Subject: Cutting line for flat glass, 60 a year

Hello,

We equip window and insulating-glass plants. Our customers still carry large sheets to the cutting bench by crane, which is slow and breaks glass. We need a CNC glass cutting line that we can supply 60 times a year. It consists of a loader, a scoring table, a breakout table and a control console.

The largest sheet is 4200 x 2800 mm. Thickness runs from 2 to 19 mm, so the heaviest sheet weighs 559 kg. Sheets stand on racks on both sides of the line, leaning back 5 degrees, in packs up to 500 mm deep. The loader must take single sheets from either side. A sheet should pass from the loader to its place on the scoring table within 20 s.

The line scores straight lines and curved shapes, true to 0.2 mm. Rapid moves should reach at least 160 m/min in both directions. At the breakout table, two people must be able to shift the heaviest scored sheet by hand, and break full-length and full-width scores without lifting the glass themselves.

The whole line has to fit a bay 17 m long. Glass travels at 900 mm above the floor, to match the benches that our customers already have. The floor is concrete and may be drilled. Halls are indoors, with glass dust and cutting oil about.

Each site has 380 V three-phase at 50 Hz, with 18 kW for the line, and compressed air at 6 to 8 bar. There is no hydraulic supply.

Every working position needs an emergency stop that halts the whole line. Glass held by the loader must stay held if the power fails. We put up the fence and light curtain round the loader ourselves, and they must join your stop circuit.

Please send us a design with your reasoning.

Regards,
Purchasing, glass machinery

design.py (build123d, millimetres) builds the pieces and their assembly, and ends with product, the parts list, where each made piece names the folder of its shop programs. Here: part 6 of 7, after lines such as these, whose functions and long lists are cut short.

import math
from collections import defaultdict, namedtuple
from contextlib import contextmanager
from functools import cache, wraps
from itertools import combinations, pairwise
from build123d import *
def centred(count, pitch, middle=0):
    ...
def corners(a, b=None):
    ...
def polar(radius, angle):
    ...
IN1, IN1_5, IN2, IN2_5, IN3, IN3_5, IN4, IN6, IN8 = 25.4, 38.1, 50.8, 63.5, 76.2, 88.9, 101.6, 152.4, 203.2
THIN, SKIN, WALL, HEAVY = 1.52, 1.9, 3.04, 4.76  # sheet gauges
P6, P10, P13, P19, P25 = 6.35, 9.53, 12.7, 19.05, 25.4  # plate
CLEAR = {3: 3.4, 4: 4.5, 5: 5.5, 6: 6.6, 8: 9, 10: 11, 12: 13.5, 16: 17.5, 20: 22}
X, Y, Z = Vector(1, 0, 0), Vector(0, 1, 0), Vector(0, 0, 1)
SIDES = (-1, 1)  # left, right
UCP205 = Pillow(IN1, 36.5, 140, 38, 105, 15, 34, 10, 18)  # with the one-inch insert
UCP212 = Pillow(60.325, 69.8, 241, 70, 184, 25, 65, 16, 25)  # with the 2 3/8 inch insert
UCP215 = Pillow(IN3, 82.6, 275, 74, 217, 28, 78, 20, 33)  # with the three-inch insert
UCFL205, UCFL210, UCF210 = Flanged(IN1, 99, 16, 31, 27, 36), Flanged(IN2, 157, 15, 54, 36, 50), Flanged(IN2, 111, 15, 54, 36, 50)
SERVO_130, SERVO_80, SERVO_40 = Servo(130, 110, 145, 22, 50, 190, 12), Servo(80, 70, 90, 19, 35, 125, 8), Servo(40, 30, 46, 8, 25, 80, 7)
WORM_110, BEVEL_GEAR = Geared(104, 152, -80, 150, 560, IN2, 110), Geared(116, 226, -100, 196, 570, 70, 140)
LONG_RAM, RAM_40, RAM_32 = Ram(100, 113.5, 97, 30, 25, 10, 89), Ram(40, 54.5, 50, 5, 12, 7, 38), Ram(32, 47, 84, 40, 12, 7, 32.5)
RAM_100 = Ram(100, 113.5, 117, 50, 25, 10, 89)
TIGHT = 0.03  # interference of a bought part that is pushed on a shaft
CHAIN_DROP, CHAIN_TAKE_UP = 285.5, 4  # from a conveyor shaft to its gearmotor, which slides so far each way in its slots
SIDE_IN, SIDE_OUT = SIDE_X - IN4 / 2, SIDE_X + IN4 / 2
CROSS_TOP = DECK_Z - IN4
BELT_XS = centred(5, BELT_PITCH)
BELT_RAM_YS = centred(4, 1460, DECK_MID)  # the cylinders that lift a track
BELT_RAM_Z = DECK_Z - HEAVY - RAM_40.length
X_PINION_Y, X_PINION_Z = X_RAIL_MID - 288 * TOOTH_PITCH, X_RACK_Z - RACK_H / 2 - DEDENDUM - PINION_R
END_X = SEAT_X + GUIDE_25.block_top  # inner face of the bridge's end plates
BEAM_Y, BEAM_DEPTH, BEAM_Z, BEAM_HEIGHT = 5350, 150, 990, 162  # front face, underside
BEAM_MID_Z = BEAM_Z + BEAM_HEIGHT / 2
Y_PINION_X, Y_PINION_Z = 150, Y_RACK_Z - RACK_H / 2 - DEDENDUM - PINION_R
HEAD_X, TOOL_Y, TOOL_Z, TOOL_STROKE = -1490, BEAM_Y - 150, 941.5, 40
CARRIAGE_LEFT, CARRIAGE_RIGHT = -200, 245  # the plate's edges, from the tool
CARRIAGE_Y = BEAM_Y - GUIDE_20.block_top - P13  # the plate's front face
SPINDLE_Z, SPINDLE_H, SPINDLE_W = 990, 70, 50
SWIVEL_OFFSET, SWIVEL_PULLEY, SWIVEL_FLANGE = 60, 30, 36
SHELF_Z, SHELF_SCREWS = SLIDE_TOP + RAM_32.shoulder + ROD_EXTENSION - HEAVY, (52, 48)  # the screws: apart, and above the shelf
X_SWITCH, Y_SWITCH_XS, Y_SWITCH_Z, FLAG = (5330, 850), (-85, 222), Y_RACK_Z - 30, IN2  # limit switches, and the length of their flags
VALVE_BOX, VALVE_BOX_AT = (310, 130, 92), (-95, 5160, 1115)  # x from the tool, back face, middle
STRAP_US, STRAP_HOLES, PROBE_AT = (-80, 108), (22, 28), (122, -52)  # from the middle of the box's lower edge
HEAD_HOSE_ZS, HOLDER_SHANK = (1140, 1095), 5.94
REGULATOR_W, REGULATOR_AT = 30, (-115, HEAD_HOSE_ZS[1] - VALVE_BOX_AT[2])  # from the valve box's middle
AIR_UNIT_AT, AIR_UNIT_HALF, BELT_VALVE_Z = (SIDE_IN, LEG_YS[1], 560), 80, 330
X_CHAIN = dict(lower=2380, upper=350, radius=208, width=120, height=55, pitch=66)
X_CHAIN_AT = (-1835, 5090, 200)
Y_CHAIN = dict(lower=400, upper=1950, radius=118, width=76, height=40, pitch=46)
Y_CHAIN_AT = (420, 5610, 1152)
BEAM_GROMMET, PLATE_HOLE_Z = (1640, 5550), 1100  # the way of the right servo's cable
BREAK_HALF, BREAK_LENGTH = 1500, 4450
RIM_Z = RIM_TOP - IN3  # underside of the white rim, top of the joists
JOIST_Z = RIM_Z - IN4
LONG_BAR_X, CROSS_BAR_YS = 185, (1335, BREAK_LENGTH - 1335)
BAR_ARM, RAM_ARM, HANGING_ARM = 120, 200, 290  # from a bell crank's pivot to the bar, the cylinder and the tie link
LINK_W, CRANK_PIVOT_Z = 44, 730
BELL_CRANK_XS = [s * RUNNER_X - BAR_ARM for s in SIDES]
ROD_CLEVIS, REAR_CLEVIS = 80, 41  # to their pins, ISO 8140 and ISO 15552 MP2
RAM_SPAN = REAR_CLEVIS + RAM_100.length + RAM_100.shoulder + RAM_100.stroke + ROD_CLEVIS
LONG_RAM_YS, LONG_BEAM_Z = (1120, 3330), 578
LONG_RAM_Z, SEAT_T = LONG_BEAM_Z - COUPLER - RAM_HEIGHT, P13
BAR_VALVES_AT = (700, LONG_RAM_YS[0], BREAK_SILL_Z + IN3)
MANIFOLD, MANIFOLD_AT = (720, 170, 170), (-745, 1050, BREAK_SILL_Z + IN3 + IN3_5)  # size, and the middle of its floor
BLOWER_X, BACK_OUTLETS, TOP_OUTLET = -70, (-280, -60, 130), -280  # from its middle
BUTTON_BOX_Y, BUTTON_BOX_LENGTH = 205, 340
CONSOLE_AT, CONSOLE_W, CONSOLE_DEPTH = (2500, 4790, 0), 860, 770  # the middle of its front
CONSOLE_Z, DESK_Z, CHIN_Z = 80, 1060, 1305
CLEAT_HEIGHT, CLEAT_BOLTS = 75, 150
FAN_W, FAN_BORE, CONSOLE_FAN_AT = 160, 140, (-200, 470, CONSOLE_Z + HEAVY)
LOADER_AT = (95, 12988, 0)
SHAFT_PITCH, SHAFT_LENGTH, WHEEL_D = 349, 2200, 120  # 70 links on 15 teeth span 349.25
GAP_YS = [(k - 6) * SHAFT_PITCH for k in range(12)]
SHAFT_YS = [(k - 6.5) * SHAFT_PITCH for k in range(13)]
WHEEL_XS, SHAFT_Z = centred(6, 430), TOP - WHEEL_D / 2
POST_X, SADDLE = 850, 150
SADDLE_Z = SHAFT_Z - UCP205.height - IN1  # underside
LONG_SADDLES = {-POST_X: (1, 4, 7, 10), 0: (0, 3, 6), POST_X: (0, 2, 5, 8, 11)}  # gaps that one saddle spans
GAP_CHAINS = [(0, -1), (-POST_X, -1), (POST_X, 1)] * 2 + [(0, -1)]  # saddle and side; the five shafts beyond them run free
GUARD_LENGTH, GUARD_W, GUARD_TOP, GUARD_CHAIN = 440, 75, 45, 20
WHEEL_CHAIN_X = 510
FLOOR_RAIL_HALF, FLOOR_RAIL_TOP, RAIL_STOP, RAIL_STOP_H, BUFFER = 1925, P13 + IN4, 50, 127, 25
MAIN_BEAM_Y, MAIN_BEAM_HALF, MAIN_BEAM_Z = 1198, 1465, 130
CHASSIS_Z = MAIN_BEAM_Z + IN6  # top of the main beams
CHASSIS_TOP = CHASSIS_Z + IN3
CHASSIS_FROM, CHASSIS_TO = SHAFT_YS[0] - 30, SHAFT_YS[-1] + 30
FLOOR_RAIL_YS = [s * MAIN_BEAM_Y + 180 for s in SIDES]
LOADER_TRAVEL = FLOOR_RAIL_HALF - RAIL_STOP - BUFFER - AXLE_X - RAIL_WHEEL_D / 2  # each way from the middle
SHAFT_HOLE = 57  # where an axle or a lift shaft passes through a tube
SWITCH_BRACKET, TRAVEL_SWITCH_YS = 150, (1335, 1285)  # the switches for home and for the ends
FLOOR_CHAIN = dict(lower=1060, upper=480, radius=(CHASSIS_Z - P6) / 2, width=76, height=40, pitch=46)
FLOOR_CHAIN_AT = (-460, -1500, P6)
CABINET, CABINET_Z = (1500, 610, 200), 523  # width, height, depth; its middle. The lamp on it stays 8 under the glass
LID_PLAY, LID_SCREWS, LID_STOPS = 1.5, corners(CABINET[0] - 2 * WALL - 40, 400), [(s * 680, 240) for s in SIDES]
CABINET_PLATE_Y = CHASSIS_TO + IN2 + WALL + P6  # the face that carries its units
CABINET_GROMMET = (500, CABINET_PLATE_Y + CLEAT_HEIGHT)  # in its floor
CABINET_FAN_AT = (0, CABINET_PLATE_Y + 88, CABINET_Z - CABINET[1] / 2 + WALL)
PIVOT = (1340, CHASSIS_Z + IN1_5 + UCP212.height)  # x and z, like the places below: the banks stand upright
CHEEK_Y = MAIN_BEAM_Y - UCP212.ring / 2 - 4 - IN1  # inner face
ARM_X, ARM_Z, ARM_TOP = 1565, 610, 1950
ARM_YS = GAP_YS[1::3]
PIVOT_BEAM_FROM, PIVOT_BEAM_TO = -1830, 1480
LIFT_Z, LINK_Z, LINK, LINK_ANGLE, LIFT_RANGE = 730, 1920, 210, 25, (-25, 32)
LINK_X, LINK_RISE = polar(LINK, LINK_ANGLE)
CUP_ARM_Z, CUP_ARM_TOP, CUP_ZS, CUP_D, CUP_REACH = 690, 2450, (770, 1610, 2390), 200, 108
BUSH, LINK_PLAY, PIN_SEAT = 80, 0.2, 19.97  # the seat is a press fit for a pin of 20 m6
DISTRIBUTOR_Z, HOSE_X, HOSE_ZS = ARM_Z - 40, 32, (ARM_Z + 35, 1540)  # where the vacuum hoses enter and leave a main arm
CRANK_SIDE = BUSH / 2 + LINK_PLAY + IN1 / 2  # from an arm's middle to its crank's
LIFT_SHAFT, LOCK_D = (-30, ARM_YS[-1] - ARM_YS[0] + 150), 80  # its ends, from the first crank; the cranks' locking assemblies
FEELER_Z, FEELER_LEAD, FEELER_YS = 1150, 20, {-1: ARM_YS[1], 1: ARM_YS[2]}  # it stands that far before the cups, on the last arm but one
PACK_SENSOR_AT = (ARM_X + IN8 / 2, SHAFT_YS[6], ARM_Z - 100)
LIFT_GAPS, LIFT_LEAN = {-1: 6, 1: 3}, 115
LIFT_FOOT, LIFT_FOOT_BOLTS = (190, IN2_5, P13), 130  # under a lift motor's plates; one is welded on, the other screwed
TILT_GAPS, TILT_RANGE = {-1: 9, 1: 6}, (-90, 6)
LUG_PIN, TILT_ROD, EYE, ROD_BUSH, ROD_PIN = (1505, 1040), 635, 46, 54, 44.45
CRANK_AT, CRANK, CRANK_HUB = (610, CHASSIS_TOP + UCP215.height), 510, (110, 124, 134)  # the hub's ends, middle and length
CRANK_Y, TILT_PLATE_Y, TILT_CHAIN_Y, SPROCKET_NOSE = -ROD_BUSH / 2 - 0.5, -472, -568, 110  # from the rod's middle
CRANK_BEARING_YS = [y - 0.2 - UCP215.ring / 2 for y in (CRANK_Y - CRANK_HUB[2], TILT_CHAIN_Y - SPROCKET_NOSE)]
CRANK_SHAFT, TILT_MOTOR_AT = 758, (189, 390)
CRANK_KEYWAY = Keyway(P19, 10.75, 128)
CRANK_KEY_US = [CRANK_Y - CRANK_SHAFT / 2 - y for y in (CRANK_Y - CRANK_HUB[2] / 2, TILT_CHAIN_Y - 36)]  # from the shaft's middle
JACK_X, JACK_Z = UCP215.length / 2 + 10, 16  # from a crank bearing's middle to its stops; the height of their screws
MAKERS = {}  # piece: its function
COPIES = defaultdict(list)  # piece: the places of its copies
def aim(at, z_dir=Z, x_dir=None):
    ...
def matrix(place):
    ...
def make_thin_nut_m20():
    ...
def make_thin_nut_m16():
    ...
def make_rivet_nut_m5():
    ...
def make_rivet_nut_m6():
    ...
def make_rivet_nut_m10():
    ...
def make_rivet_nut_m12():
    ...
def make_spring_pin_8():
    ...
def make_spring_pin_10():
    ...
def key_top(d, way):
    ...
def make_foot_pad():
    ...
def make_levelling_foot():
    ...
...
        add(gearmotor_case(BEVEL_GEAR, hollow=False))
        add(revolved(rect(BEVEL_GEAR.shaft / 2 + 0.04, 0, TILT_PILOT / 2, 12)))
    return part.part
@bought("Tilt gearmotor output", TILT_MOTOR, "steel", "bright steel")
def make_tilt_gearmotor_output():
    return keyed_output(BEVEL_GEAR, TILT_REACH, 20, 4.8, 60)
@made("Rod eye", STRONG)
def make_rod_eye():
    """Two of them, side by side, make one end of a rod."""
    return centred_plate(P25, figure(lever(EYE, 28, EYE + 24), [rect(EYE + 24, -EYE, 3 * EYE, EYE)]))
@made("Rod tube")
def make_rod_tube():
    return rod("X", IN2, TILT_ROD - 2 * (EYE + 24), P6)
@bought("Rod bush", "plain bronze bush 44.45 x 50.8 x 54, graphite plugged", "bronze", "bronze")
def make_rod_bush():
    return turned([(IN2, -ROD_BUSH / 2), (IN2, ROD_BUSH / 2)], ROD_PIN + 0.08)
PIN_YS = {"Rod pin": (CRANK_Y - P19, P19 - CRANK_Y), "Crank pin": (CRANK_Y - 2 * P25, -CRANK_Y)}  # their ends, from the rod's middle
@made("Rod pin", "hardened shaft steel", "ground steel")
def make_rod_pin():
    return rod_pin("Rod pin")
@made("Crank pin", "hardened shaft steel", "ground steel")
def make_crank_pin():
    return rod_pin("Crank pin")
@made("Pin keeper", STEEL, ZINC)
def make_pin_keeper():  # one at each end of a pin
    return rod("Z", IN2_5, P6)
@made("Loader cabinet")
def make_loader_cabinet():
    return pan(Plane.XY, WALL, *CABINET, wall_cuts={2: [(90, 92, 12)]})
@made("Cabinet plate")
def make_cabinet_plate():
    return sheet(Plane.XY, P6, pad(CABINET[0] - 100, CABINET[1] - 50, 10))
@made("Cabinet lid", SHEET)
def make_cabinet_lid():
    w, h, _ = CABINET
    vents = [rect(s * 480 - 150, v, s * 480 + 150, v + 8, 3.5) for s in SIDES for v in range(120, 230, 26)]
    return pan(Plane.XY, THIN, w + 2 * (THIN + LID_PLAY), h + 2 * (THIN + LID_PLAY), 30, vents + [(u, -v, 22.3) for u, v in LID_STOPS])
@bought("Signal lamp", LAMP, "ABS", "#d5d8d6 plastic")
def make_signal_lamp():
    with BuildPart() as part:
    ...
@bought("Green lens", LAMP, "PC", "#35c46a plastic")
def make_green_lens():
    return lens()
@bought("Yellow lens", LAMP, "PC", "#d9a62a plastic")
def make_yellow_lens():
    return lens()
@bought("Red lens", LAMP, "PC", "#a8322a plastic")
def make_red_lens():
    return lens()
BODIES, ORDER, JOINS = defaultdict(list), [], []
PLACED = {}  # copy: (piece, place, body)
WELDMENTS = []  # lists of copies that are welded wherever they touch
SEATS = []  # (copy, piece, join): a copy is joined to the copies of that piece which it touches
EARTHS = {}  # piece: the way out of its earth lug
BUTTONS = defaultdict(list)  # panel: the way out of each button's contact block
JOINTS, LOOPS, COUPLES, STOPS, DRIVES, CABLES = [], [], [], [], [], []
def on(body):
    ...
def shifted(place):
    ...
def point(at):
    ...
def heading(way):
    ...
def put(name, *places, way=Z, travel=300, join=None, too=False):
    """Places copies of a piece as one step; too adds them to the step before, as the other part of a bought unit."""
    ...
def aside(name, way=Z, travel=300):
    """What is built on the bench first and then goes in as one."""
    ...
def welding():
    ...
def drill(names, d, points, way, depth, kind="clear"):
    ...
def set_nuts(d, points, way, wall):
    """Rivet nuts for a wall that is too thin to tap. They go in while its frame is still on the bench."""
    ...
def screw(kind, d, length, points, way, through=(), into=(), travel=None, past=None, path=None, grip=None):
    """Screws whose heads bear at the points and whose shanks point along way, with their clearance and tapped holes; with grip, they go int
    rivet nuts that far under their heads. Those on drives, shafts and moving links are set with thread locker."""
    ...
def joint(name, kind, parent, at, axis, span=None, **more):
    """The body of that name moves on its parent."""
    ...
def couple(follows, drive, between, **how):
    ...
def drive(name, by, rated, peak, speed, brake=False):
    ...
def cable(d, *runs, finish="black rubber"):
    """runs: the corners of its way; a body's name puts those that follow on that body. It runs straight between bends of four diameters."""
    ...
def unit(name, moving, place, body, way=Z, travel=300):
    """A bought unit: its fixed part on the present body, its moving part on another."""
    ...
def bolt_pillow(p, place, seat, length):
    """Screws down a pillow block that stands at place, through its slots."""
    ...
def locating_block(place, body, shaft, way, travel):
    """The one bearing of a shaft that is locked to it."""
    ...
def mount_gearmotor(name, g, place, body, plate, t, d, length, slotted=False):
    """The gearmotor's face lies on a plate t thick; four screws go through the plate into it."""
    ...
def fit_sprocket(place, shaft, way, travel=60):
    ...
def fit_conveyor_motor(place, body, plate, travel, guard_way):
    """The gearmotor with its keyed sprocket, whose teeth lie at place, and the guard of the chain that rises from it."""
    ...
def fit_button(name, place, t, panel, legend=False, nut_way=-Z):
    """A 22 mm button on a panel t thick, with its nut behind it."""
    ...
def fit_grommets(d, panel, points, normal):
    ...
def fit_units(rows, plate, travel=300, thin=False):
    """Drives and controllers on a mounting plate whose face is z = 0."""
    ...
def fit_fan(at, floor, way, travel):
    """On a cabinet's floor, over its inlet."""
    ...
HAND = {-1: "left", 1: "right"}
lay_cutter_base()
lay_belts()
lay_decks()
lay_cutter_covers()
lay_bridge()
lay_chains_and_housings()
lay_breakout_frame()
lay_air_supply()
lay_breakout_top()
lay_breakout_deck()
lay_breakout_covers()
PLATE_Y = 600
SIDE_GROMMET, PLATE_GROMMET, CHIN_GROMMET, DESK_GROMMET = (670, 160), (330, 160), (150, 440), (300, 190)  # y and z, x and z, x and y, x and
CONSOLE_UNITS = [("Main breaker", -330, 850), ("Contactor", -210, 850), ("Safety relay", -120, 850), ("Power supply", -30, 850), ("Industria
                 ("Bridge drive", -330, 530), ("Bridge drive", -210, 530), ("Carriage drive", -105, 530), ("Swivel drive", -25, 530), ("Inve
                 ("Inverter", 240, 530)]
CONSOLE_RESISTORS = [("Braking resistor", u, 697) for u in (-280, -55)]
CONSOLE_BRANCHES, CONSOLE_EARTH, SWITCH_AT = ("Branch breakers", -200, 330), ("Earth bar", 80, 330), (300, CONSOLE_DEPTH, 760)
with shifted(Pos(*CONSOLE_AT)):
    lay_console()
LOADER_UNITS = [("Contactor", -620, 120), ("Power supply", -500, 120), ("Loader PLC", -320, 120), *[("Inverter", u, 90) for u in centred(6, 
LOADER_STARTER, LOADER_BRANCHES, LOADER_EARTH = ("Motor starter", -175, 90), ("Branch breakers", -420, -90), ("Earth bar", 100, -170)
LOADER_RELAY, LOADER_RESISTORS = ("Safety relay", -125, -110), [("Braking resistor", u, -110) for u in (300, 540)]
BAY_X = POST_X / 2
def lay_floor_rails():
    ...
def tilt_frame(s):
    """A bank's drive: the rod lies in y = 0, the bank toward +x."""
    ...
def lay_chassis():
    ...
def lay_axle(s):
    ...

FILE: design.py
def lay_cup_arm(bank, lift, y, near, number):
    """A cup arm on its crank and its pair of links; near is the cranks' side."""
    side = bank.split()[1]
    arm, link, main_arm = f"cup arm {side} {number}", f"link {side} {number}", "Main arm " + side
    x, (c, s) = ARM_X + LINK_X, polar(1, LINK_ANGLE)
    along = Vector(c, 0, s)
    root, low, high = Vector(ARM_X, y, LINK_Z), Vector(x, y, LIFT_Z + LINK_RISE), Vector(x, y, LINK_Z + LINK_RISE)
    put("Link bush", aim(root, Y), way=Y, travel=BUSH + 5, join=("press", main_arm))
    drill(main_arm, 25, [root - Y * IN3 / 2], Y, IN3, "ream")
    with on(arm), aside(arm, X):
        with welding():
            put("Cup arm", (x, y, (CUP_ARM_Z + CUP_ARM_TOP) / 2))
            put("Cup arm cap", (x, y, CUP_ARM_TOP))
        put("Link bush", aim(low, Y), aim(high, Y), way=Y, travel=BUSH + 5, join=("press", "Cup arm"))
        drill("Cup arm", 25, [p - Y * IN3 / 2 for p in (low, high)], Y, IN3, "ream")
        for z in CUP_ZS:
            put("Cup stem", aim((x + IN2_5 / 2, y, z), X), way=X, travel=CUP_TAIL + 5)
            put("Vacuum cup", aim((x + IN2_5 / 2, y, z), X), too=True, join=("press", "Cup stem"))
        drill("Cup arm", 20.5, [(x + IN2_5 / 2, y, z) for z in CUP_ZS], -X, IN2_5)
        put("Thin nut M20", *[aim((x - IN2_5 / 2, y, z), -X, Y) for z in CUP_ZS], way=-X, travel=28)
        if y == FEELER_YS[-near]:
            with shifted(aim((x, y + near * IN3 / 2, FEELER_Z), Y * near, X)):
                spots = [(u, -12, 14) for u in (-15, 15)]
                set_nuts(5, [(u, v, 0) for u, v, _ in spots], -Z, "Cup arm")
                put("Glass feeler", Pos(), travel=40)
                screw("cap", 5, 30, spots, -Z, "Glass feeler", travel=45)
    with on(link):
        put("Link", *[aim(root + Y * k * (BUSH + P10 + 2 * LINK_PLAY) / 2, Y, along) for k in SIDES])
        put("Link pin", *[aim(p - Y * 50, Y) for p in (root, high)], way=Y, travel=105, join=("press", "Link"))
        drill("Link", PIN_SEAT, [p - Y * 50 for p in (root, high)], Y, 100, "ream")
    with on(lift):
        hub, outside = Vector(ARM_X, y + near * CRANK_SIDE, LIFT_Z), near * (CRANK_SIDE + IN1 / 2)
        put("Lift crank", aim(hub, Y, along), way=Y * near, travel=60)
        put("Link pin", aim(low + Y * outside, -Y * near), way=Y * near, travel=105, join=("press", "Lift crank"))
        drill("Lift crank", PIN_SEAT, [low + Y * outside], -Y * near, IN1, "ream")
        put("Crank lock", aim(hub, Y * near), way=Y * near, travel=40, join=("press", "Lift crank", "Lift shaft"))  # its cones make the press
        drill("Lift crank", LOCK_D, [hub - Y * IN1 / 2], Y, IN1, "bore")
    joint(link, "hinge", bank, root, Y)
    joint(arm, "hinge", link, high, Y)
    LOOPS.append({"between": [arm, lift], "at": point(low), "axis": heading(Y)})


def lift_motor_place(s):
    """In its bank's frame."""
    u, v = polar(1, LIFT_LEAN)
    return aim((ARM_X, s * GAP_YS[LIFT_GAPS[s]] - WORM_110.width / 2, LIFT_Z), -Y, (u, 0, v))


def lay_bank(s):
    bank, lift, main_arm, near = "bank " + HAND[s], "lift " + HAND[s], "Main arm " + HAND[s], -s
    x, z = PIVOT
    lug_y, motor_y = s * GAP_YS[TILT_GAPS[s]], lift_motor_place(s).position.Y
    blocks = [Pos(x, k * MAIN_BEAM_Y, z - UCP212.height) for k in SIDES]
    with aside(bank):
        with on(bank):
            with welding():
                put("Pivot beam", (ARM_X, (PIVOT_BEAM_FROM + PIVOT_BEAM_TO) / 2, ARM_Z - IN6 / 2))
                put("Pivot beam cap", (ARM_X, PIVOT_BEAM_FROM, ARM_Z - IN6 / 2), (ARM_X, PIVOT_BEAM_TO + WALL, ARM_Z - IN6 / 2))
                put("Pivot cheek", *[(x, k * (CHEEK_Y + IN1 / 2) + IN1 / 2, z) for k in SIDES], way=-X)
                for k in SIDES:
                    put("Pivot stub", aim((x, k * CHEEK_Y, z), Y * k), way=Y * k, travel=40)
                put(main_arm, *[(ARM_X, y, (ARM_Z + ARM_TOP) / 2) for y in ARM_YS])
                put("Main arm cap", *[(ARM_X, y, ARM_TOP) for y in ARM_YS])
                put("Tilt lug", *[(LUG_PIN[0], lug_y + k * (P19 / 2 - CRANK_Y), LUG_PIN[1]) for k in SIDES])
                put("Lift plate foot", Pos(ARM_X, motor_y - LIFT_FOOT[1] / 2, ARM_Z + P13 / 2) * Rot(0, 0, 180))
                put("Lift motor plate", (ARM_X, motor_y, LIFT_Z))
            drill("Pivot cheek", UCP212.bore + 0.05, [(x, CHEEK_Y, z)], Y, IN1, "bore")
            drill("Pivot cheek", CLEAR[6], [(x + u, CHEEK_Y, z + v) for u, v in ((70, 0), (190, 35), (85, 120))], Y, IN1)  # screws hold it on the mill
            drill("Tilt lug", CLEAR[6], [(LUG_PIN[0] + u, lug_y - 50, LUG_PIN[1] + v) for u, v in ((0, -90), (10, -390), (110, -390))], Y, 100)  # screws hold it on the mill
            drill(main_arm, SHAFT_HOLE, [(ARM_X, y - IN3 / 2, LIFT_Z) for y in ARM_YS], Y, IN3)
            fit_grommets(30, main_arm, [(ARM_X + IN4 / 2, y, v) for y in ARM_YS for v in HOSE_ZS], X)
            fit_grommets(25, "Main arm cap", [(ARM_X + HOSE_X, y, ARM_TOP + SKIN) for y in ARM_YS], Z)
            put("Vacuum distributor", *[aim((ARM_X + IN8 / 2, y, DISTRIBUTOR_Z), X, Y) for y in ARM_YS], way=X)
            screw("cap", 5, 30, [(ARM_X + IN8 / 2 + 22, y + v, DISTRIBUTOR_Z - 12) for y in ARM_YS for v in (-24, 24)], -X, "Vacuum distributor", "Pivot beam", past=6)
            with shifted(aim(PACK_SENSOR_AT, X, Y)):
                put("Pack sensor", Pos())
                screw("cap", 5, 30, [(u, 0, 18) for u in (-24, 24)], -Z, "Pack sensor", "Pivot beam")
            bolts = [Vector(ARM_X, y - near * IN3 / 2, LIFT_Z + v) for y in ARM_YS for v in centred(2, UCFL210.bolts)]
            set_nuts(12, bolts, Y * near, main_arm)
            put("Lift bearing", *[aim((ARM_X, y - near * IN3 / 2, LIFT_Z), -Y * near, Z) for y in ARM_YS], way=-Y * near, travel=60)
            screw("cap", 12, 45, [p - Y * near * UCFL210.foot for p in bolts], Y * near, "Lift bearing")
            motor = mount_gearmotor("Lift gearmotor", WORM_110, lift_motor_place(s), lift, "Lift motor plate", P13, 10, 25)
            back = motor_y + WORM_110.width
            with aside("second lift plate " + HAND[s], Y, 60), welding():
                put("Lift plate foot", (ARM_X, back + LIFT_FOOT[1] / 2, ARM_Z + P13 / 2))
                put("Lift motor plate", (ARM_X, back + P13, LIFT_Z))
            with shifted(lift_motor_place(s)):
                screw("cap", 10, 25, [(u, v, -WORM_110.width - P13) for u, v in corners(WORM_110.bolts)], Z, "Lift motor plate", "Lift gearmotor", path=[Z * -40, X * 900])
            screw("cap", 8, 30, [(ARM_X + u, back + 42, ARM_Z + P13) for u in centred(2, LIFT_FOOT_BOLTS)], -Z, "Lift plate foot", "Pivot beam")
            SEATS.append((motor[1], "Lift shaft", "press"))  # its shrink disc
            for k, y in enumerate(ARM_YS):
                lay_cup_arm(bank, lift, y, near, k + 1)
            with on(lift):
                first, (start, end) = near * (max(near * y for y in ARM_YS) + CRANK_SIDE), LIFT_SHAFT
                put("Lift shaft", aim((ARM_X, first - near * (start + end) / 2, LIFT_Z), Z, Y), way=Y * near, travel=end - start + 100)
        for k, place in zip(SIDES, blocks):
            put("Pillow block 212", place, way=Y * k, travel=80)
    for place in blocks:
        bolt_pillow(UCP212, place, "Pivot pad", 55)
    joint(bank, "hinge", "loader travel", (x, MAIN_BEAM_Y, z), Y, TILT_RANGE)
    joint(lift, "hinge", bank, (ARM_X, ARM_YS[0] - near * IN2_5, LIFT_Z), -Y, LIFT_RANGE)
    drive(lift, motor, 1480, 1900, 17, brake=True)  # 0.75 kW, 500:1, of which the worms pass 58 %; the inverter limits the peak


def lay_tilt_drive(s):
    bank, crank, rod, motor_body = (name + HAND[s] for name in ("bank ", "crank ", "rod ", "tilt motor "))
    centre, lug, output = (Vector(u, 0, v) for u, v in (CRANK_AT, LUG_PIN, TILT_MOTOR_AT))
    span = lug - centre
    c, d = polar(1, math.degrees(math.atan2(span.Z, span.X) + math.acos((CRANK ** 2 + span.length ** 2 - TILT_ROD ** 2) / (2 * CRANK * span.length))))
    arm = Vector(c, 0, d)
    tip = centre + arm * CRANK
    with aside(motor_body, travel=800):
        motor = unit("Tilt gearmotor", "Tilt gearmotor output", aim(output + Y * TILT_PLATE_Y, -Y, X), motor_body)
        with on(motor_body):
            driver = put("Tilt sprocket", aim(output + Y * TILT_CHAIN_Y, -Y, X), way=-Y, travel=110)
            screw("set", 10, 16, [output + Y * (TILT_CHAIN_Y - 74) + X * (BEVEL_GEAR.shaft / 2 + 4.8 + 16)], -X, into="Tilt sprocket", past=0.5)
    for u in centred(2, BEVEL_GEAR.bolts):
        heads = [output + Vector(u, TILT_PLATE_Y - P25, v) for v in centred(2, BEVEL_GEAR.bolts)]
        screw("cap", 16, 55, heads, Y, "Tilt motor plate", "Tilt gearmotor", path=[Y * -57, X * u / 2, Z * 600])
    blocks = [Pos(centre + Y * y - Z * UCP215.height) for y in CRANK_BEARING_YS]
    shaft, on_key = aim(centre + Y * (CRANK_Y - CRANK_SHAFT / 2), arm, -Y), centre + arm * (key_top(UCP215.bore, CRANK_KEYWAY) + 16)
    with aside(crank):
        with on(crank):
            put("Crank shaft", shaft)
        put("Pillow block 215", blocks[0], way=Y, travel=250)
        with on(crank):
            put("Crank key", *[shaft * Pos(u, 0, UCP215.bore / 2 - CRANK_KEYWAY.depth) for u in CRANK_KEY_US], way=arm, travel=20)
            with aside(crank + " arm", Y, 160), welding():
                put("Crank hub", aim(centre + Y * CRANK_Y, -Y, arm))
                put("Tilt crank", aim(centre + Y * CRANK_Y, -Y, arm), way=Y, travel=40)
                put("Crank boss", aim(tip + Y * (CRANK_Y - P25), -Y, arm), way=-Y, travel=40)
            drill("Tilt crank", CLEAR[6], [centre + Y * CRANK_Y + arm * u for u in centred(3, 140, CRANK / 2 + 10)], -Y, P25)  # screws hold it on the mill
            screw("set", 10, 16, [on_key + Y * (CRANK_Y - v) for v in (48, 88)], -arm, into="Crank hub", past=0.5)
            driven = put("Crank sprocket", aim(centre + Y * TILT_CHAIN_Y, -Y, arm), way=-Y, travel=280)
            screw("set", 10, 16, [on_key + Y * (TILT_CHAIN_Y - 74)], -arm, into="Crank sprocket", past=0.5)
        put("Pillow block 215", blocks[1], way=-Y, travel=120)
        with on(crank):
            collar = centre + Y * (CRANK_BEARING_YS[1] - UCP215.ring / 2 - 0.2)
            put("Crank collar", aim(collar, -Y, Z), way=-Y, travel=40)
            screw("set", 10, 16, [collar - Y * 13 + Z * (UCP215.bore / 2 + 16)], -Z, into="Crank collar", past=2)
    for place in blocks:
        bolt_pillow(UCP215, place, "Crank bearer", 55)
    for k in SIDES:
        spots = [Vector(centre.X, y, CHASSIS_TOP + JACK_Z) for y in CRANK_BEARING_YS]
        put("Thin nut M16", *[aim(p + X * k * (JACK_X + IN1), X * k, Y) for p in spots], way=X * k, travel=10)
        screw("cap", 16, 55, [p + X * k * (UCP215.length / 2 + 55) for p in spots], -X * k, into="Bearing stop")
    chain = put("Tilt chain", aim(output + Y * TILT_CHAIN_Y, Y, centre - output), way="wound")
    with on(rod), aside(rod):
        with welding():
            put("Rod tube", aim((tip + lug) / 2, Y, lug - tip))
            for end, other in ((tip, lug), (lug, tip)):
                for k in SIDES:
                    put("Rod eye", aim(end + Y * k * P25 / 2, Y, other - end), way=Y * k, travel=40)
        put("Rod bush", aim(tip, Y), aim(lug, Y), way=Y, travel=60, join=("press", "Rod eye"))
    drill("Rod eye", IN2, [p - Y * IN1 for p in (tip, lug)], Y, IN2, "bore")
    for body, pin, seats, at in ((bank, "Rod pin", ["Tilt lug"], lug), (crank, "Crank pin", ["Tilt crank", "Crank boss"], tip)):
        start, end = PIN_YS[pin]
        drill(seats, ROD_PIN - 2 * TIGHT, [at + Y * start], Y, end - start, "bore")
        with on(body):
            put(pin, aim(at + Y * (start + end) / 2, Y), way=-Y, travel=end - start + 5, join=("press", *seats))
            for k, y in zip(SIDES, (start, end)):
                put("Pin keeper", aim(at + Y * (y + k * P6 / 2), Y * k), way=Y * k, travel=20)
                screw("cap", 10, 25, [at + Y * (y + k * P6)], -Y * k, "Pin keeper", pin)
    joint(rod, "hinge", bank, lug, Y)
    joint(crank, "hinge", "loader travel", centre + Y * CRANK_BEARING_YS[0], Y)
    joint(motor_body, "hinge", "loader travel", output + Y * TILT_PLATE_Y, Y)
    LOOPS.append({"between": [rod, crank], "at": point(tip), "axis": heading(Y)})
    couple(motor_body, crank, [driver, driven], belt=chain)
    # 2.2 kW, 250:1 and 30:12 give 8.6 kN m at the crank, which turns 1.29 times as fast as the bank or faster; the heaviest sheet takes 5.1 there at most.
    drive(bank, motor, 10400, 13000, 10.5, brake=True)  # the inverter limits the peak


def lay_conveyor():
    chain_xs = [x + side * (IN1 + GUARD_CHAIN) for x, side in GAP_CHAINS]
    bodies = ["wheels"] + [f"wheel shaft {k + 1}" for k in range(1, len(SHAFT_YS))]
    sprockets = defaultdict(list)
    low = (WHEEL_CHAIN_X, SHAFT_YS[0], SHAFT_Z - CHAIN_DROP)
    motor, driver = fit_conveyor_motor(aim(low, X, -Z), "wheel motor", "Wheel motor plate", 200, 1)
    joint("wheel motor", "hinge", "loader travel", low, X)
    bearing = aim((WHEEL_CHAIN_X - 24, SHAFT_YS[0], SHAFT_Z), -X, -Y)
    for k, (body, y) in enumerate(zip(bodies, SHAFT_YS)):
        blocks = {x: Pos(x, y, SHAFT_Z - UCP205.height) * Rot(0, 0, 90) for x in LONG_SADDLES}
        gears = {chain_xs[gap]: (gap, GAP_CHAINS[gap][1]) for gap in (k - 1, k) if 0 <= gap < len(GAP_CHAINS)}
        driven = (bearing.position.X, WHEEL_CHAIN_X) if body == "wheels" else ()
        with aside(body):
            with on(body):
                put("Wheel shaft", (0, y, SHAFT_Z))
            for x in sorted((*WHEEL_XS, *blocks, *gears, *driven), key=abs):
                way, travel = X if x > 0 else -X, SHAFT_LENGTH / 2 - abs(x) + 30
                if x == 0:
                    locating_block(blocks[x], body, "Wheel shaft", way, travel)
                elif x in blocks:
                    put("Pillow block 205", blocks[x], way=way, travel=travel)
                elif x in driven[:1]:
                    put("Drive bearing", bearing, way=way, travel=travel + UCFL205.ring)
                with on(body):
                    if x in driven[1:]:  # its bush's cone makes the press
                        sprockets["motor"].append(put("Drive sprocket", aim((x, y, SHAFT_Z), X, Z), way=way, travel=travel, join=("press", "Wheel shaft")))
                    elif x in gears:
                        gap, side = gears[x]
                        sprockets[gap].append(fit_sprocket(aim((x, y, SHAFT_Z), X * side, Z), "Wheel shaft", way.X * side, travel))
                    elif x in WHEEL_XS:
                        put("Conveyor wheel", aim((x, y, SHAFT_Z), X), way=way, travel=travel, join=("press", "Wheel shaft"))
        for place in blocks.values():
            bolt_pillow(UCP205, place, ["Short saddle", "Long saddle"], 30)
        joint(body, "hinge", "loader travel", (0, y, SHAFT_Z), X)
    with shifted(bearing):
        screw("cap", 10, 25, [(u, 0, UCFL205.foot) for u in centred(2, UCFL205.bolts)], -Z, "Drive bearing", "Wheel motor plate")
    couple("wheel motor", "wheels", [driver, *sprockets["motor"]], belt=put("Motor chain", aim(low, X, Z), way="wound"))
    drive("wheels", motor, 115, 230, 420)  # 1.1 kW, 1400 rpm, 20:1: 26 m/min
    for gap in range(len(GAP_CHAINS)):
        (x, side), y = GAP_CHAINS[gap], GAP_YS[gap]
        couple(bodies[gap + 1], bodies[gap], sprockets[gap][::-1], belt=put("Shaft chain", aim((chain_xs[gap], SHAFT_YS[gap], SHAFT_Z), X, Y), way="wound"))
        put("Chain guard", Pos(x + side * IN1, y, SHAFT_Z) * Rot(0, 0, -90 * side), travel=130)
        screw("button", 5, 8, [(x + side * (IN1 + THIN), y + v, SADDLE_Z + IN1 / 2) for v in (-140, 140)], -X * side, "Chain guard",
              ["Short saddle", "Long saddle"], path=[X * side * (GUARD_W + 20), Z * 300])

def lay_loader_electrics():
    _, h, depth = CABINET
    put("Vacuum pump", (-BAY_X, GAP_YS[0], CHASSIS_TOP + P6))
    screw("cap", 6, 16, [(u - BAY_X, GAP_YS[0] + v, CHASSIS_TOP + P6 + 8) for u, v in corners(580, 230)], -Z, "Vacuum pump", "Pump shelf")
    fit_grommets(84, "Loader cabinet", [(s * CABINET_GROMMET[0], CABINET_GROMMET[1], CABINET_Z - h / 2) for s in SIDES], -Z)
    fit_fan(CABINET_FAN_AT, "Loader cabinet", Y, depth)
    with shifted(aim((0, CABINET_PLATE_Y, CABINET_Z), Y, -X)):
        fit_units([*LOADER_UNITS, *LOADER_RESISTORS, LOADER_RELAY, LOADER_STARTER, LOADER_BRANCHES, LOADER_EARTH], "Cabinet plate")
        put("Cable cleat", *[(s * CABINET_GROMMET[0], 60 - h / 2, 0) for s in SIDES])
        screw("cap", 6, 16, [(u, 60 - h / 2, 10) for s in SIDES for u in centred(2, CLEAT_BOLTS, s * CABINET_GROMMET[0])], -Z, "Cable cleat", "Cabinet plate")
    with shifted(aim((0, CHASSIS_TO + IN2 + depth + THIN, CABINET_Z), Y, -X)):
        with aside("cabinet lid", travel=80):
            put("Cabinet lid", aim((0, 0, 0), -Z, X))
            for u, v in LID_STOPS:
                fit_button("Stop button", Pos(u, v, 0), THIN, "loader")
        screw("button", 6, 20, [(u, v, 0) for u, v in LID_SCREWS], -Z, "Cabinet lid", "Cover block")
    with shifted(Pos(0, CHASSIS_TO + IN2 + depth / 2, CABINET_Z + h / 2)):
        put("Signal lamp", Pos())
        for k, colour in enumerate(("Green", "Yellow", "Red")):
            put(colour + " lens", aim((60 * k, 0, 34), X), too=True)
        screw("cap", 5, 20, [(-90 + u, u * 0.8, 6) for u in (-50, 50)], -Z, "Signal lamp", "Loader cabinet", grip=6)


def lay_loader():
    with shifted(Pos(-LOADER_AT[0], 0, 0)):
        lay_floor_rails()
    x, y, z = FLOOR_CHAIN_AT
    unit("Floor chain", "Floor chain loop", Pos(x, y, z), "loader travel")
    screw("button", 4, 12, [(x + FLOOR_CHAIN["lower"] - 18, y + v, z + 6) for v in (-18, 18)], -Z, "Floor chain", "Floor chain strip")
    with on("loader travel"):
        with aside("chassis"):
            lay_chassis()
            for s in SIDES:
                lay_axle(s)
        screw("cap", 5, 20, [(x + FLOOR_CHAIN["upper"] - 18, y + v, CHASSIS_Z - 6) for v in (-18, 18)], Z, "Floor chain loop", "Longitudinal")
        for s in SIDES:
            with shifted(Rot(0, 0, 90 - 90 * s)):
                lay_bank(s)
            with shifted(tilt_frame(s)):
                lay_tilt_drive(s)
        lay_loader_electrics()
        lay_conveyor()
    joint("loader travel", "slide", "frame", (0, FLOOR_RAIL_YS[0], FLOOR_RAIL_TOP), X, [s * LOADER_TRAVEL - LOADER_AT[0] for s in SIDES], lifts_off=True)  # its weight keeps it on the rails


with shifted(Pos(*LOADER_AT)):
    lay_loader()


# ---------------------------------------------------------------- cables and hoses
AIR, VACUUM, OIL, EARTH = "#2f7fc4 rubber", "#3a3e42 rubber", "clear", "#2f9e58 rubber"
HOUSING_HOLE = (X_CHAIN_AT[0] + 20, 5690, 620)


def terminal(row, drop):
    """On a mounting plate: the lower edge of a unit's terminal strip, and a point below it."""
    name, u, v = row
    _, h, depth = UNITS[name]
    return [(u, v - h / 2 + 10 - down, depth + 6) for down in (0, drop)]


def in_console(row, front=330):
    """From a unit down, and forward past the others."""
    x, y, _ = CONSOLE_AT
    lead = [(x + u, y + PLATE_Y - w, v) for u, v, w in terminal(row, 45)]
    return lead + [(lead[1][0], y + front, lead[1][2] - 10)]


def from_console(row, lane, side=-1):
    """From a unit through the mounting plate and a side wall down to the floor. Lanes lie round the holes' middles."""
    (x, y, _), (a, b) = CONSOLE_AT, polar(26, 33 * lane)
    (u, w), (v, _) = PLATE_GROMMET, SIDE_GROMMET
    inside = [(in_console(row)[0][0] - x, 330, 200 + 12 * lane), (u + a, 450, w + b), (u + a, v + a, w + b), (side * 520, v + a, w + b), (side * 600, 600 + 16 * lane, 12)]
    return in_console(row) + [(x + u, y + v, z) for u, v, z in inside]


def round_bend(sizes):
    """The middle line of a chain's bend, from the floor of its lower run."""
    return [(-u, sizes["radius"] + v) for k in range(9) for u, v in [polar(sizes["radius"] - sizes["height"] / 2, 22.5 * k - 90)]]


def through_chain(lane):
    """Along the floor, through the bridge's chain and up into the left housing."""
    (x, y, z), (a, b) = X_CHAIN_AT, polar(14, 60 * lane)
    u, end, bend = x - 42 + 17 * lane, y + X_CHAIN["lower"], round_bend(X_CHAIN)
    low, high = z + bend[0][1], z + bend[-1][1]
    return [(1400, 5900 + 16 * lane, 12), (-1500, end + 100 + 16 * lane, 12), (u + 130, end + 220, 60), (u + 40, end + 200, low), (u, end + 90, low), (u, y + 60, low),
            "bridge", *[(u, y + v, z + w) for v, w in bend], (u, HOUSING_HOLE[1] - 150, high), *[(HOUSING_HOLE[0] + a, HOUSING_HOLE[1] + b, w) for w in (high - 20, 850)]]


def onto_beam(lane):
    """Up the housing and through the end plate."""
    (_, y, z), (a, b) = Y_CHAIN_AT, polar(12, 72 * lane)
    return [(-1830, 5690, 1060), (-1810, y + a, z + 24 + b), (20 - END_X, y + a, z + 24 + b)]


def to_carriage(lane):
    """Over the beam, through the carriage's chain, under the hood and through the carriage plate's window."""
    (x, y, z), bend = Y_CHAIN_AT, round_bend(Y_CHAIN)
    v, u = y - 21 + 14 * lane, HEAD_X - 30 + 20 * lane
    low, high = z + bend[0][1], z + bend[-1][1]
    return [*onto_beam(lane), (200 - END_X, v, low), (x - 60, v, low), "carriage", *[(x - a, v, z + b) for a, b in bend], (x - Y_CHAIN["upper"] - 40, v, high),
            (HEAD_X - 130, y - 5, 1322), (HEAD_X - 130, 5550, 1322), *[(HEAD_X - 73, 5490 - 14 * lane, w) for w in (1316, 1392)], (u, 5380, 1392), (u, 5280, 1388)]


def at_head(*points):
    return [p if isinstance(p, str) else (HEAD_X + p[0], *p[1:]) for p in points]


def wire_scoring_table():
    _, _, relay, _, pc, left, right, carriage, swivel, belts, _ = CONSOLE_UNITS
    drill("Bridge housing left", 48, [HOUSING_HOLE], Z, 40)
    plug_x, plug_z = END_X + P19 + ELBOW_BACK, X_PINION_Z + ELBOW_UP + 0.62 * SERVO_130.length
    z = Y_CHAIN_AT[2]
    cable(12, *from_console(left, 0), *through_chain(0), (-plug_x, 5700, plug_z), (-plug_x, 5645, plug_z))
    u, v = BEAM_GROMMET
    arch = [(-1500, v, z + 9), (1290, v, z + 9), (1335, v, 1262), (1400, v, 1275), (u, v, 1200), (u, v, PLATE_HOLE_Z), (plug_x, v, PLATE_HOLE_Z)]
    cable(14, *from_console(right, 1), *through_chain(1), *onto_beam(4), *arch, (plug_x, 5710, 1080), (plug_x, 5710, plug_z), (plug_x, 5645, plug_z))
    cable(8, *from_console(swivel, 2), *through_chain(2), *to_carriage(0),
          *at_head((-60, 5268, 1300), (-60, 5268, 1100), "tool stroke", (-SWIVEL_OFFSET, 5268, 1010), (-SWIVEL_OFFSET, 5226, 1010)))
    cable(9, *from_console(pc, 3), *through_chain(3), *to_carriage(1), *at_head((46, 5255, 1320), (48, 5235, 1180), (37, 5178, 1154), (37, 5144, 1154), (37, 5144, 1129)))
    cable(6, *from_console(CONSOLE_EARTH, 2.5), *through_chain(2.5)[:-1], (-1800, 5700, 760), *EARTHS["End plate left"][::-1], finish=EARTH)
    cable(6, *from_console(CONSOLE_EARTH, 3.5), (SIDE_IN - 30, 5600, 12), *EARTHS["Side beam"][::-1], finish=EARTH)
    cable(10, *from_console(carriage, 4), *through_chain(5), *to_carriage(3),
          *at_head((70, 5230, 1330), (76, 5140, 1220), (76, 5140, Y_PINION_Z), (Y_PINION_X - 52, 5140, Y_PINION_Z)))
    x, y, z = AIR_UNIT_AT
    cable(8, (x - 40, y - AIR_UNIT_HALF, z), (x - 40, y - 160, z), (1450, 5950, 60), *through_chain(4), *to_carriage(2),
          *at_head((58, 5250, 1310), (58, 5230, 1170), (30, 5176, 1143), (30, 5140, 1143), (15, 5120, 1140), (-17, 5120, 1140)), finish="#d9b52a rubber")
    cable(16, (2100, y + 300, 12), (x - 70, y + 240, 12), (x - 40, y + 200, z), (x - 40, y + AIR_UNIT_HALF, z), finish=AIR)  # from the shop's air line
    cable(5, *from_console(relay, 6.5), (x - 110, y - 400, 12), (x - 110, y - 100, z + 45), (x - 110, y - 58, z + 45), (x - 55, y - 58, z + 45))  # to the dump valve
    with on("carriage"):
        balance_out, balance_in = [(u, 5110, HEAD_HOSE_ZS[1]) for u in centred(2, REGULATOR_W, VALVE_BOX_AT[0] + REGULATOR_AT[0])]
        cable(6, *at_head((-17, 5120, 1140), (12, 5112, 1130), (12, 5104, 1066), (-110, 5104, 1066), (-150, *balance_in[1:]), balance_in), finish=AIR)  # from a tee at the supply
        feeds = [(-48, 5135, 1096), (-90, 5110, HEAD_HOSE_ZS[0])], [balance_out]
        for feed, port, z, reach, k in zip(feeds, (SHELF_Z + HEAVY + RAM_32.length - 9, SHELF_Z + HEAVY + 9), HEAD_HOSE_ZS, (-375, -415), (1, -1)):
            cable(7, *at_head(*feed, (reach + 30, 5110, z), (reach, 5140, z - 18), (reach + 40, 5178, 1118 + 8 * k),
                              (-60, 5178, 1118 + 8 * k), (-42, 5235 + 6 * k, 1135), (-42, 5258, port + 6), (0, 5262, port + 2), (0, TOOL_Y + 37, port)))
        cable(6, *at_head((-20, 5095, 1115), (-20, 5095, 1090), (-20, 5127, 1090)), finish=AIR)  # from the pressure valve to the lift valve
        cable(5, *at_head((16, 5135, 1121), (16, 5072, 1121), (-173, 5072, 1121), (-173, 5136, 1121)))
        cable(4, *at_head((24, 5135, 1121), (24, 5100, 1121), (10, 5100, 1152), (-17, 5100, 1152)))
        cable(4, *at_head((-107, 5134, 1132), (-70, 5120, 1112), (-49, 5125, 1090)))
        cable(4, *at_head((-107, 5134, 1110), (-90, 5074, 1150), (22, 5074, 1165), (29, 5140, 1159), (29, 5174, 1159), (100, 5190, 1150), (CARRIAGE_RIGHT - 108, 5200, 1140)))
        cable(4, *at_head((CARRIAGE_RIGHT - 108, 5230, 1132), (70, 5215, 1132), "tool stroke", (0, TOOL_Y, 1128), (0, TOOL_Y, SPINDLE_Z + STEM_TOP)), finish=OIL)
        cable(4, *at_head((-58, 5140, 1024), (75, 5140, 1000), (70, 5174, 1030), (28, 5174, 1146), (28, 5144, 1146), (28, 5144, 1129)))
        probe = VALVE_BOX_AT[0] + PROBE_AT[0]
        cable(4, *at_head((probe, 5086, 1008), (probe, 5110, 1008), (82, 5125, 1015), (80, 5172, 1040), (38, 5168, 1152), (38, 5138, 1152), (36, 5138, 1129)))
        cable(3, *at_head((-170, 5084, 1159), (-170, 5100, 1159), (-173, 5112, 1128), (-173, 5136, 1128)))  # the pilot lamp, on the board's 24 V terminals
        low, high = [(u, CARRIAGE_Y - 24, Y_SWITCH_Z) for u in Y_SWITCH_XS]
        cable(4, *at_head(low, (low[0], 5230, 1100), (-60, 5168, 1140), (20, 5168, 1152), (20, 5144, 1152), (20, 5144, 1129)))
        cable(4, *at_head(high, (high[0], 5250, Y_SWITCH_Z), (high[0], 5225, 1114), (100, 5190, 1114), (24, 5172, 1141), (24, 5144, 1141), (12, 5144, 1141), (12, 5144, 1129)))
    way = [(END_X + P19 + 24, *X_SWITCH), (plug_x, *X_SWITCH), (plug_x, BEAM_Y + BEAM_DEPTH / 2, BEAM_MID_Z)]
    back = [(-a, b, c) for a, b, c in way[::-1]]
    cable(5, *from_console(pc, 4.5), *through_chain(4.5), (-1768, 5665, 850), *[(-1765, v, 800) for v in (5630, 5450)], (-plug_x, 5380, 850), (-plug_x, *X_SWITCH), back[-1])
    with on("bridge"):
        cable(4, *way, *back)
    cable(10, *from_console(belts, 5), (-1393, 5100, 12), (-1393, 4990, 300), (-1393, 4903, 386))


def wire_belt_lift():
    """One valve feeds all its cylinders, from tee to tee; the hoses lie in the stringers, beside the belts."""
    (x, y, z), pc, level = AIR_UNIT_AT, CONSOLE_UNITS[4], BELT_RAM_Z + 9

    def port(u, v, side, ahead):
        return [(u, v - RAM_40.side / 2 - 14, level), (u, v - ahead, level), (u + 45 * side, v - ahead, level)]

    def from_below(u, side):
        return port(u, BELT_RAM_YS[1], side, 85) + [(u + 45 * side, BELT_RAM_YS[1] - 85, CROSS_TOP - 18)]

    cable(5, *from_console(pc, 8.5), (x - 90, y - 400, 12), (x - 90, y - 90, BELT_VALVE_Z + 42), (x - 90, y, BELT_VALVE_Z + 42), (x - 44, y, BELT_VALVE_Z + 42))
    cable(8, (x - 18, y - AIR_UNIT_HALF, z - 14), (x - 18, y - 130, z - 14), (x - 13, y - 130, BELT_VALVE_Z), (x - 13, y - 11, BELT_VALVE_Z), finish=AIR)
    cable(8, (x - 13, y + 11, BELT_VALVE_Z), (x - 13, BELT_RAM_YS[1] - 85, BELT_VALVE_Z), (x - 60, BELT_RAM_YS[1] - 85, CROSS_TOP - 18), *from_below(BELT_XS[-1], 1)[::-1], finish=AIR)
    for a, b in pairwise(BELT_XS):
        cable(6, *from_below(a, 1), *from_below(b, -1)[::-1], finish=AIR)
    for u in BELT_XS:
        for a, b in pairwise(BELT_RAM_YS):
            cable(6, *port(u, a, 1, 70), *port(u, b, 1, 70)[::-1], finish=AIR)


def wire_buttons(panel):
    """Loops from each button's contact block to the next."""
    for a, b in pairwise(BUTTONS[panel]):
        cable(4, *a, *b[::-1])
    return BUTTONS[panel]


def wire_breakout_table():
    _, _, relay, _, pc, *_, blower = CONSOLE_UNITS
    x, y, z = MANIFOLD_AT[0] + BLOWER_X + 180, MANIFOLD_AT[1] - MANIFOLD[1] / 2 - 80 + BLOWER_AXIS[0], MANIFOLD_AT[2] + BLOWER_AXIS[1] + 105
    cable(12, *from_console(blower, 6), (1100, 5000, 12), (1080, 600, 12), (0, y, 12), (0, y, z), (x + 45, y, z))
    for s in SIDES:
        wire_buttons(HAND[s])
        y = BUTTON_BOX_Y + s * BUTTON_US[0]
        box = [(s * (BREAK_HALF + u), y, RIM_Z + v) for u, v in ((-85, -25), (-25, -30), (4, -66))]
        cable(8, *from_console(relay, 7.5 + s / 2), (1150 + 10 * s, 5000, 12), (1130 + 10 * s, 600, 12),
              *[(u, 600, RIM_Z - 25) for u in (1130 + 10 * s, s * 1150)], (s * 1170, 480, JOIST_Z - 25), *[(s * 1415, v, JOIST_Z - 25) for v in (480, 355)], (s * 1415, 355, RIM_Z - 25), *box)
    x, y, z = BAR_VALVES_AT
    cable(7, *from_console(pc, 9), (1200, 5000, 12), (1170, y + 400, 12), (x + 32, y + 160, 12), (x + 32, y + 160, z + 45), (x + 32, y + 65, z + 45))
    u, v, w = AIR_UNIT_AT
    cable(12, (u - 56, v - AIR_UNIT_HALF, w + 16), (u - 56, v - 200, w + 16), (1400, 5700, 12), (1230, 5000, 12), (1200, y + 300, 12), (x + 220, y + 110, 12),
          (x + 200, y + 110, z + 15), (x + 150, y, z + 15), (x + 75, y, z + 15), finish=AIR)
    ports = [("frame", LONG_BAR_X, v - LONG_RAM.side / 2 - 14, LONG_RAM_Z + up) for v in LONG_RAM_YS for up in (9, LONG_RAM.length - 9)]
    ports += [(f"{end} bar cylinder", BELL_CRANK_XS[1] + RAM_SPAN - REAR_CLEVIS - along, v - RAM_100.side / 2 - 14, CRANK_PIVOT_Z - RAM_ARM)
              for end, v in zip(("front", "rear"), CROSS_BAR_YS) for along in (9, RAM_100.length - 9)]
    for k, (body, u, face, w) in enumerate(ports):
        port, level, riser = x + 16 * k - 56, 122 - 9 * k, face - 60 - 12 * (k % 2)
        cable(8, (port, y - 30, z + 13), (port, y - 100, z + 13), (port, y - 100, level), (u, riser, level), body, (u, riser, w), (u, face, w), finish=AIR)
    lug, out = EARTHS["Cylinder seat"]
    cable(6, *from_console(CONSOLE_EARTH, 5.5), (1060, 5000, 12), (out.X + 60, out.Y, 12), out + X * 60, lug, finish=EARTH)


def wire_console():
    breaker, contactor, relay, supply, pc, *drives = CONSOLE_UNITS
    x, y, _ = CONSOLE_AT
    mains, feed = ([(x + SWITCH_AT[0] + u, y + SWITCH_AT[1] + 45, z) for z in (SWITCH_AT[2] - 110, 12)] for u in (-30, 30))
    cable(20, *mains, (mains[1][0], y + 1150, 12))
    cable(20, *feed, (x + 700, y + 760, 12), *from_console(breaker, 0, 1)[::-1])
    links = [(breaker, contactor), (breaker, CONSOLE_BRANCHES), (contactor, CONSOLE_BRANCHES), *[(CONSOLE_BRANCHES, row) for row in (supply, *drives)],
             (supply, relay), (relay, contactor), (relay, pc), (supply, pc), *zip(drives, CONSOLE_RESISTORS),
             *pairwise([pc, *drives]), *pairwise([relay, *drives])]  # the last two: the bus and the safe torque off, each from drive to drive
    for k, (a, b) in enumerate(links):
        cable(6, *in_console(a, 310 - 7 * k), *in_console(b, 310 - 7 * k)[::-1])
    cable(6, *in_console(breaker, 100), *in_console(CONSOLE_EARTH, 100)[::-1], finish=EARTH)  # the earth core of the mains
    fan = Vector(CONSOLE_AT) + Vector(CONSOLE_FAN_AT) + Vector(FAN_W / 2, 0, 35)
    cable(5, *in_console(supply), fan + Vector(90, -140, 60), fan + X * 90, fan)
    cable(8, *in_console(pc), *[(x + u, y + v, z) for u, v, z in ((*CHIN_GROMMET, 1150), (*CHIN_GROMMET, 1340), (130, 460, 1410), (120, 412, 1420))])
    for start in ((75, 150, DESK_Z + 8), (150, 140, DESK_Z + 8)):
        cable(4, *[(x + u, y + v, z) for u, v, z in (start, (start[0] + 30, 200, DESK_Z + 5), (*DESK_GROMMET, DESK_Z + 24), (*DESK_GROMMET, 980))], *in_console(pc)[::-1])
    leads = wire_buttons("console")
    cable(8, *leads[0], *in_console(pc, 300)[::-1])
    cable(8, *leads[-1], *in_console(relay)[::-1])


def in_cabinet(row, drop=30, front=178):
    """From a unit down, and forward past the others."""
    start, (u, v, w) = terminal(row, drop)
    return [(-u, CABINET_PLATE_Y + w, CABINET_Z + v) for u, v, w in (start, (u, v, w), (u, v - 12, front))]


def trunk(s, lane, y):
    """On an outer longitudinal, beside the posts."""
    return s * (POST_X + 38), y, CHASSIS_TOP + 9 + 18 * lane


def from_cabinet(row, s, lane):
    """From a unit through the cabinet's floor onto the trunk."""
    (a, b), (x, y) = polar(20, 72 * lane), CABINET_GROMMET
    floor = CABINET_Z - CABINET[1] / 2
    return [*in_cabinet(row, 60, 172), (s * x + a, CABINET_PLATE_Y + 172, floor + 160), (s * x + a, y + b, floor + 130), (s * x + a, y + b, floor - 60),
            (s * (POST_X + 38), y + b, floor - 60), trunk(s, lane, y + b)]


def wire_loader():
    contactor, supply, plc, travel, tilt_right, lift_right, tilt_left, lift_left, wheels = LOADER_UNITS
    (x, y, z), bend = FLOOR_CHAIN_AT, round_bend(FLOOR_CHAIN)
    low, high = z + bend[0][1], z + bend[-1][1]
    _, _, relay, _, pc, *_ = CONSOLE_UNITS
    for d, source, target, lane, v, level in ((20, CONSOLE_BRANCHES, contactor, 10, 0, 4), (8, relay, LOADER_RELAY, 9.5, -16, 4.8), (6, pc, plc, 10.5, 16, 3.4)):  # feed, stop circuit, bus
        feed = [Vector(p) - Vector(LOADER_AT) for p in (*from_console(source, lane), (1450 - v, 5850, 12), (1450 - v, 10400, 12))]
        cable(d, *feed, (1400 - v, y - 150, 14), (1300 - v, y + v, low), (x + 60, y + v, low), "loader travel", *[(x + a, y + v, z + b) for a, b in bend],
              (x + FLOOR_CHAIN["upper"] + 200, y + v, high), (600, y - 60 + v, 440), (POST_X + 38, y - 60 + v, 440), trunk(1, level, y + 100), *from_cabinet(target, 1, level)[::-1])
    with on("loader travel"):
        inverters = LOADER_UNITS[3:]
        links = [(contactor, LOADER_BRANCHES), *[(LOADER_BRANCHES, row) for row in (supply, LOADER_STARTER, *inverters)], (supply, plc), (supply, LOADER_RELAY),
                 (LOADER_RELAY, contactor), (LOADER_RELAY, plc), (plc, LOADER_STARTER), *zip((tilt_right, tilt_left), LOADER_RESISTORS),
                 *pairwise([plc, *inverters]), *pairwise([LOADER_RELAY, *inverters])]  # the last two: the bus and the safe torque off, each from drive to drive
        for k, (a, b) in enumerate(links):
            cable(6, *in_cabinet(a, 24 + 7 * (k % 4), 176 + 5 * (k % 3)), *in_cabinet(b, 24 + 7 * (k % 4), 176 + 5 * (k % 3))[::-1])
        cable(6, *in_cabinet(contactor), *in_cabinet(LOADER_EARTH)[::-1], finish=EARTH)  # the earth core of the feed
        fan = Vector(CABINET_FAN_AT) + Vector(FAN_W / 2, 0, 35)
        cable(5, *in_cabinet(supply), fan + Vector(160, 90, 0), fan + X * 60, fan)
        for lead in BUTTONS["loader"]:
            start, end = (Vector(p) - Vector(LOADER_AT) for p in lead)
            cable(5, start, end, (end.X * 1.03, CABINET_PLATE_Y + 183, CABINET_Z + 120), (end.X, CABINET_PLATE_Y + 183, CABINET_Z - 120), *in_cabinet(LOADER_RELAY, 45, 183)[::-1])
        face, top = CHASSIS_TO + IN2, CABINET_Z + CABINET[1] / 2
        cable(6, *in_cabinet(plc, 30, 140), (214, face + 150, CABINET_Z + 60), (214, face + 100, top - 50), (-90, face + 100, top - 50), (-90, face + 100, top))
        for v in TRAVEL_SWITCH_YS:
            cable(4, *from_cabinet(plc, 1, 1.5), trunk(1, 1.5, v + 60), (POST_X - 90, v + 60, CHASSIS_TOP + 36), (POST_X - 90, v, 230), (0, v, 230), (0, v, MAIN_BEAM_Z + 24))
        cable(10, *from_cabinet(travel, 1, 3), trunk(1, 3, 900), (940, 830, 350), (930, 800, 60), (742, 780, 50), (742, 700, 50))
        cable(10, *from_cabinet(wheels, 1, 5.5), trunk(1, 5.5, -1990), (650, -1990, 450), *[(WHEEL_CHAIN_X - 77, SHAFT_YS[0] + v, 356) for v in (260, 171.5)])
        cable(10, *from_cabinet(LOADER_STARTER, -1, 4), trunk(-1, 4, -1850), (-540, -1850, 474), (-540, GAP_YS[0] + 80, 474))
        cable(6, *from_cabinet(plc, -1, 4.6), trunk(-1, 4.6, -1830), (-300, -1830, 490), (-300, GAP_YS[0] + 100, 490))
        for s, tilt, lift in ((1, tilt_right, lift_right), (-1, tilt_left, lift_left)):
            bank, y = "bank " + HAND[s], GAP_YS[TILT_GAPS[s]] + s * (TILT_PLATE_Y + BEVEL_GEAR.width / 2)
            cable(12, *from_cabinet(tilt, s, 0), trunk(s, 0, y + 270), (s * 935, y + 210, CHASSIS_TOP + 9), (s * 935, y + 200, 180), (s * 760, y + 200, 180),
                  (s * 700, y + 30, 180), (s * 598, y + 30, 180))
            y = GAP_YS[LIFT_GAPS[s]] + 160
            u, _, z = (lift_motor_place(s) * Pos(WORM_110.length - 1.1 * WORM_110.motor, WORM_110.offset - WORM_110.motor / 2 - 15, 0)).position
            box = [(s * 1420, y, 760), (s * u, y, z), (s * u, GAP_YS[LIFT_GAPS[s]] + 0.275 * WORM_110.motor, z)]
            cable(10, *from_cabinet(lift, s, 1), trunk(s, 1, y + 90), (s * 1000, y, 385), (s * PIVOT[0], y, PIVOT[1]), bank, (s * 1420, y, 600), *box)
            u, y, z = PACK_SENSOR_AT
            cable(5, *from_cabinet(plc, s, 0.5), trunk(s, 0.5, s * y + 90), (s * 1000, s * y, 385), (s * PIVOT[0], s * y, PIVOT[1]), bank, (s * 1450, s * y, ARM_Z - IN6 - 30),
                  (s * (u + 9), s * y, ARM_Z - IN6 - 30), (s * (u + 9), s * y, z - 18))
            y, main, arm = SHAFT_YS[5], s * (ARM_X + IN8 / 2 + 11), s * ARM_YS[1 + (s < 0)]
            cable(16, (200 - BAY_X, GAP_YS[0], CHASSIS_TOP + 345), (200 - BAY_X, GAP_YS[0], 760), (200 - BAY_X + 90 * s, -2010, 730),
                  (200 - BAY_X + 110 * s, -1850, 480), (s * 700, -1850, 403), trunk(s, 2, -1850), trunk(s, 2, y - 90),
                  (s * 1000, y, 400), (s * PIVOT[0], y, PIVOT[1]), bank, (s * 1450, y, ARM_Z - IN6 - 30), (main + 20 * s, arm, ARM_Z - IN6 - 30),
                  (main + 20 * s, arm, ARM_Z - IN6 + 20), (main, arm, DISTRIBUTOR_Z - 22), finish=VACUUM)
    for s in SIDES:
        with shifted(Rot(0, 0, 90 - 90 * s)), on("bank " + HAND[s]):
            face, tail, main = ARM_X + IN4 / 2, ARM_X + LINK_X + IN2_5 / 2 - CUP_TAIL, ARM_X + IN8 / 2 + 11
            (u, v, w), y = PACK_SENSOR_AT, FEELER_YS[s]
            cable(4, f"cup arm {HAND[s]} {ARM_YS.index(y) + 1}", (ARM_X + LINK_X - 55, y - s * 51, FEELER_Z), (ARM_X + LINK_X - 95, y - s * 51, FEELER_Z), "bank " + HAND[s],
                  (ARM_X + 40, y - s * 110, 950), (u + 35, y - s * 110, 660), (u + 35, y - s * 110, w), (u + 9, v + s * 90, w), (u + 9, v + s * 32, w))
            for a, b in pairwise(ARM_YS):
                cable(16, (main, a + 32, DISTRIBUTOR_Z + 6), (main, b - 32, DISTRIBUTOR_Z + 6), finish=VACUUM)
            for k, y in enumerate(ARM_YS):
                (low, high), back, front = HOSE_ZS, ARM_X - HOSE_X, ARM_X + HOSE_X  # inside the arm they rise behind the lift shaft
                a, b = sorted((2.5 * s, -7.5 * s))
                ports = [[(main, y + v, DISTRIBUTOR_Z + 22), (main, y + v, low)] for v in (20, a, b)]
                runs = [ports[0], [*ports[1], (back, y + a, low), (back, y + a, high), (face + 70, y, high)],
                        [*ports[2], (back, y + b, low), (back, y + b, ARM_TOP - 300), (front, y, ARM_TOP - 120), (front, y, ARM_TOP + 60)]]
                for run, z in zip(runs, CUP_ZS):
                    slack = [(face + 25, y + 20, z - 40), (face + 25, y + 20, z + 75), (tail - 32, y, z + 75)] if z == CUP_ZS[0] else []  # a loop for the lift
                    cable(10, *run, *slack[:2], f"cup arm {HAND[s]} {k + 1}", *slack[2:], (tail - 30, y, z), (tail, y, z), finish=VACUUM)


wire_scoring_table()
wire_belt_lift()
wire_breakout_table()
wire_console()
with shifted(Pos(*LOADER_AT)):
    wire_loader()


# ================================================================ assembly
GAPS = {}  # two pieces and the place of the second on the first: how far apart they are

def touching(a, b):
    (piece_a, place_a, _), (piece_b, place_b, _) = PLACED[a], PLACED[b]
    shared = sorted(min(highs) - max(lows) for lows, highs in zip(zip(extent(a)[0], extent(b)[0]), zip(extent(a)[1], extent(b)[1])))
    if shared[0] < -0.5 or shared[1] < 0.5:
        return False
    between = place_a.inverse() * place_b
    pair = piece_a, piece_b, *(round(v, 3) + 0.0 for row in matrix(between) for v in row)
    if pair not in GAPS:
        GAPS[pair] = MAKERS[piece_a]().blank.distance_to(between * MAKERS[piece_b]().blank.solid())
    return GAPS[pair] < 0.3


@cache
def extent(copy):
    name, place, _ = PLACED[copy]
    box = (place * MAKERS[name]().blank.solid()).bounding_box(optimal=False)
    return tuple(box.min), tuple(box.max)


def joins():
    welds = [[a, b, "weld"] for members in WELDMENTS for a, b in combinations(members, 2) if touching(a, b)]  # MIG fillets; sheet is stitched
    seats = [[a, b, kind] for a, name, kind in SEATS for b, (other, _, body) in PLACED.items() if other == name and body == PLACED[a][2] and touching(a, b)]
    return JOINS + welds + seats


def copies(name, part):
    return [place * part for place in COPIES[name]]


if __name__ == "__main__":
    assembly = Compound(children=[
        *copies("Thin nut M20", make_thin_nut_m20()),  # Thin nut M20
        *copies("Thin nut M16", make_thin_nut_m16()),  # Thin nut M16
        *copies("Rivet nut M5", make_rivet_nut_m5()),  # Rivet nut M5
        *copies("Rivet nut M6", make_rivet_nut_m6()),  # Rivet nut M6
        *copies("Rivet nut M10", make_rivet_nut_m10()),  # Rivet nut M10
        *copies("Rivet nut M12", make_rivet_nut_m12()),  # Rivet nut M12
        *copies("Spring pin 8", make_spring_pin_8()),  # Spring pin 8
        *copies("Spring pin 10", make_spring_pin_10()),  # Spring pin 10
        *copies("Foot pad", make_foot_pad()),  # Foot pad
        *copies("Levelling foot", make_levelling_foot()),  # Levelling foot
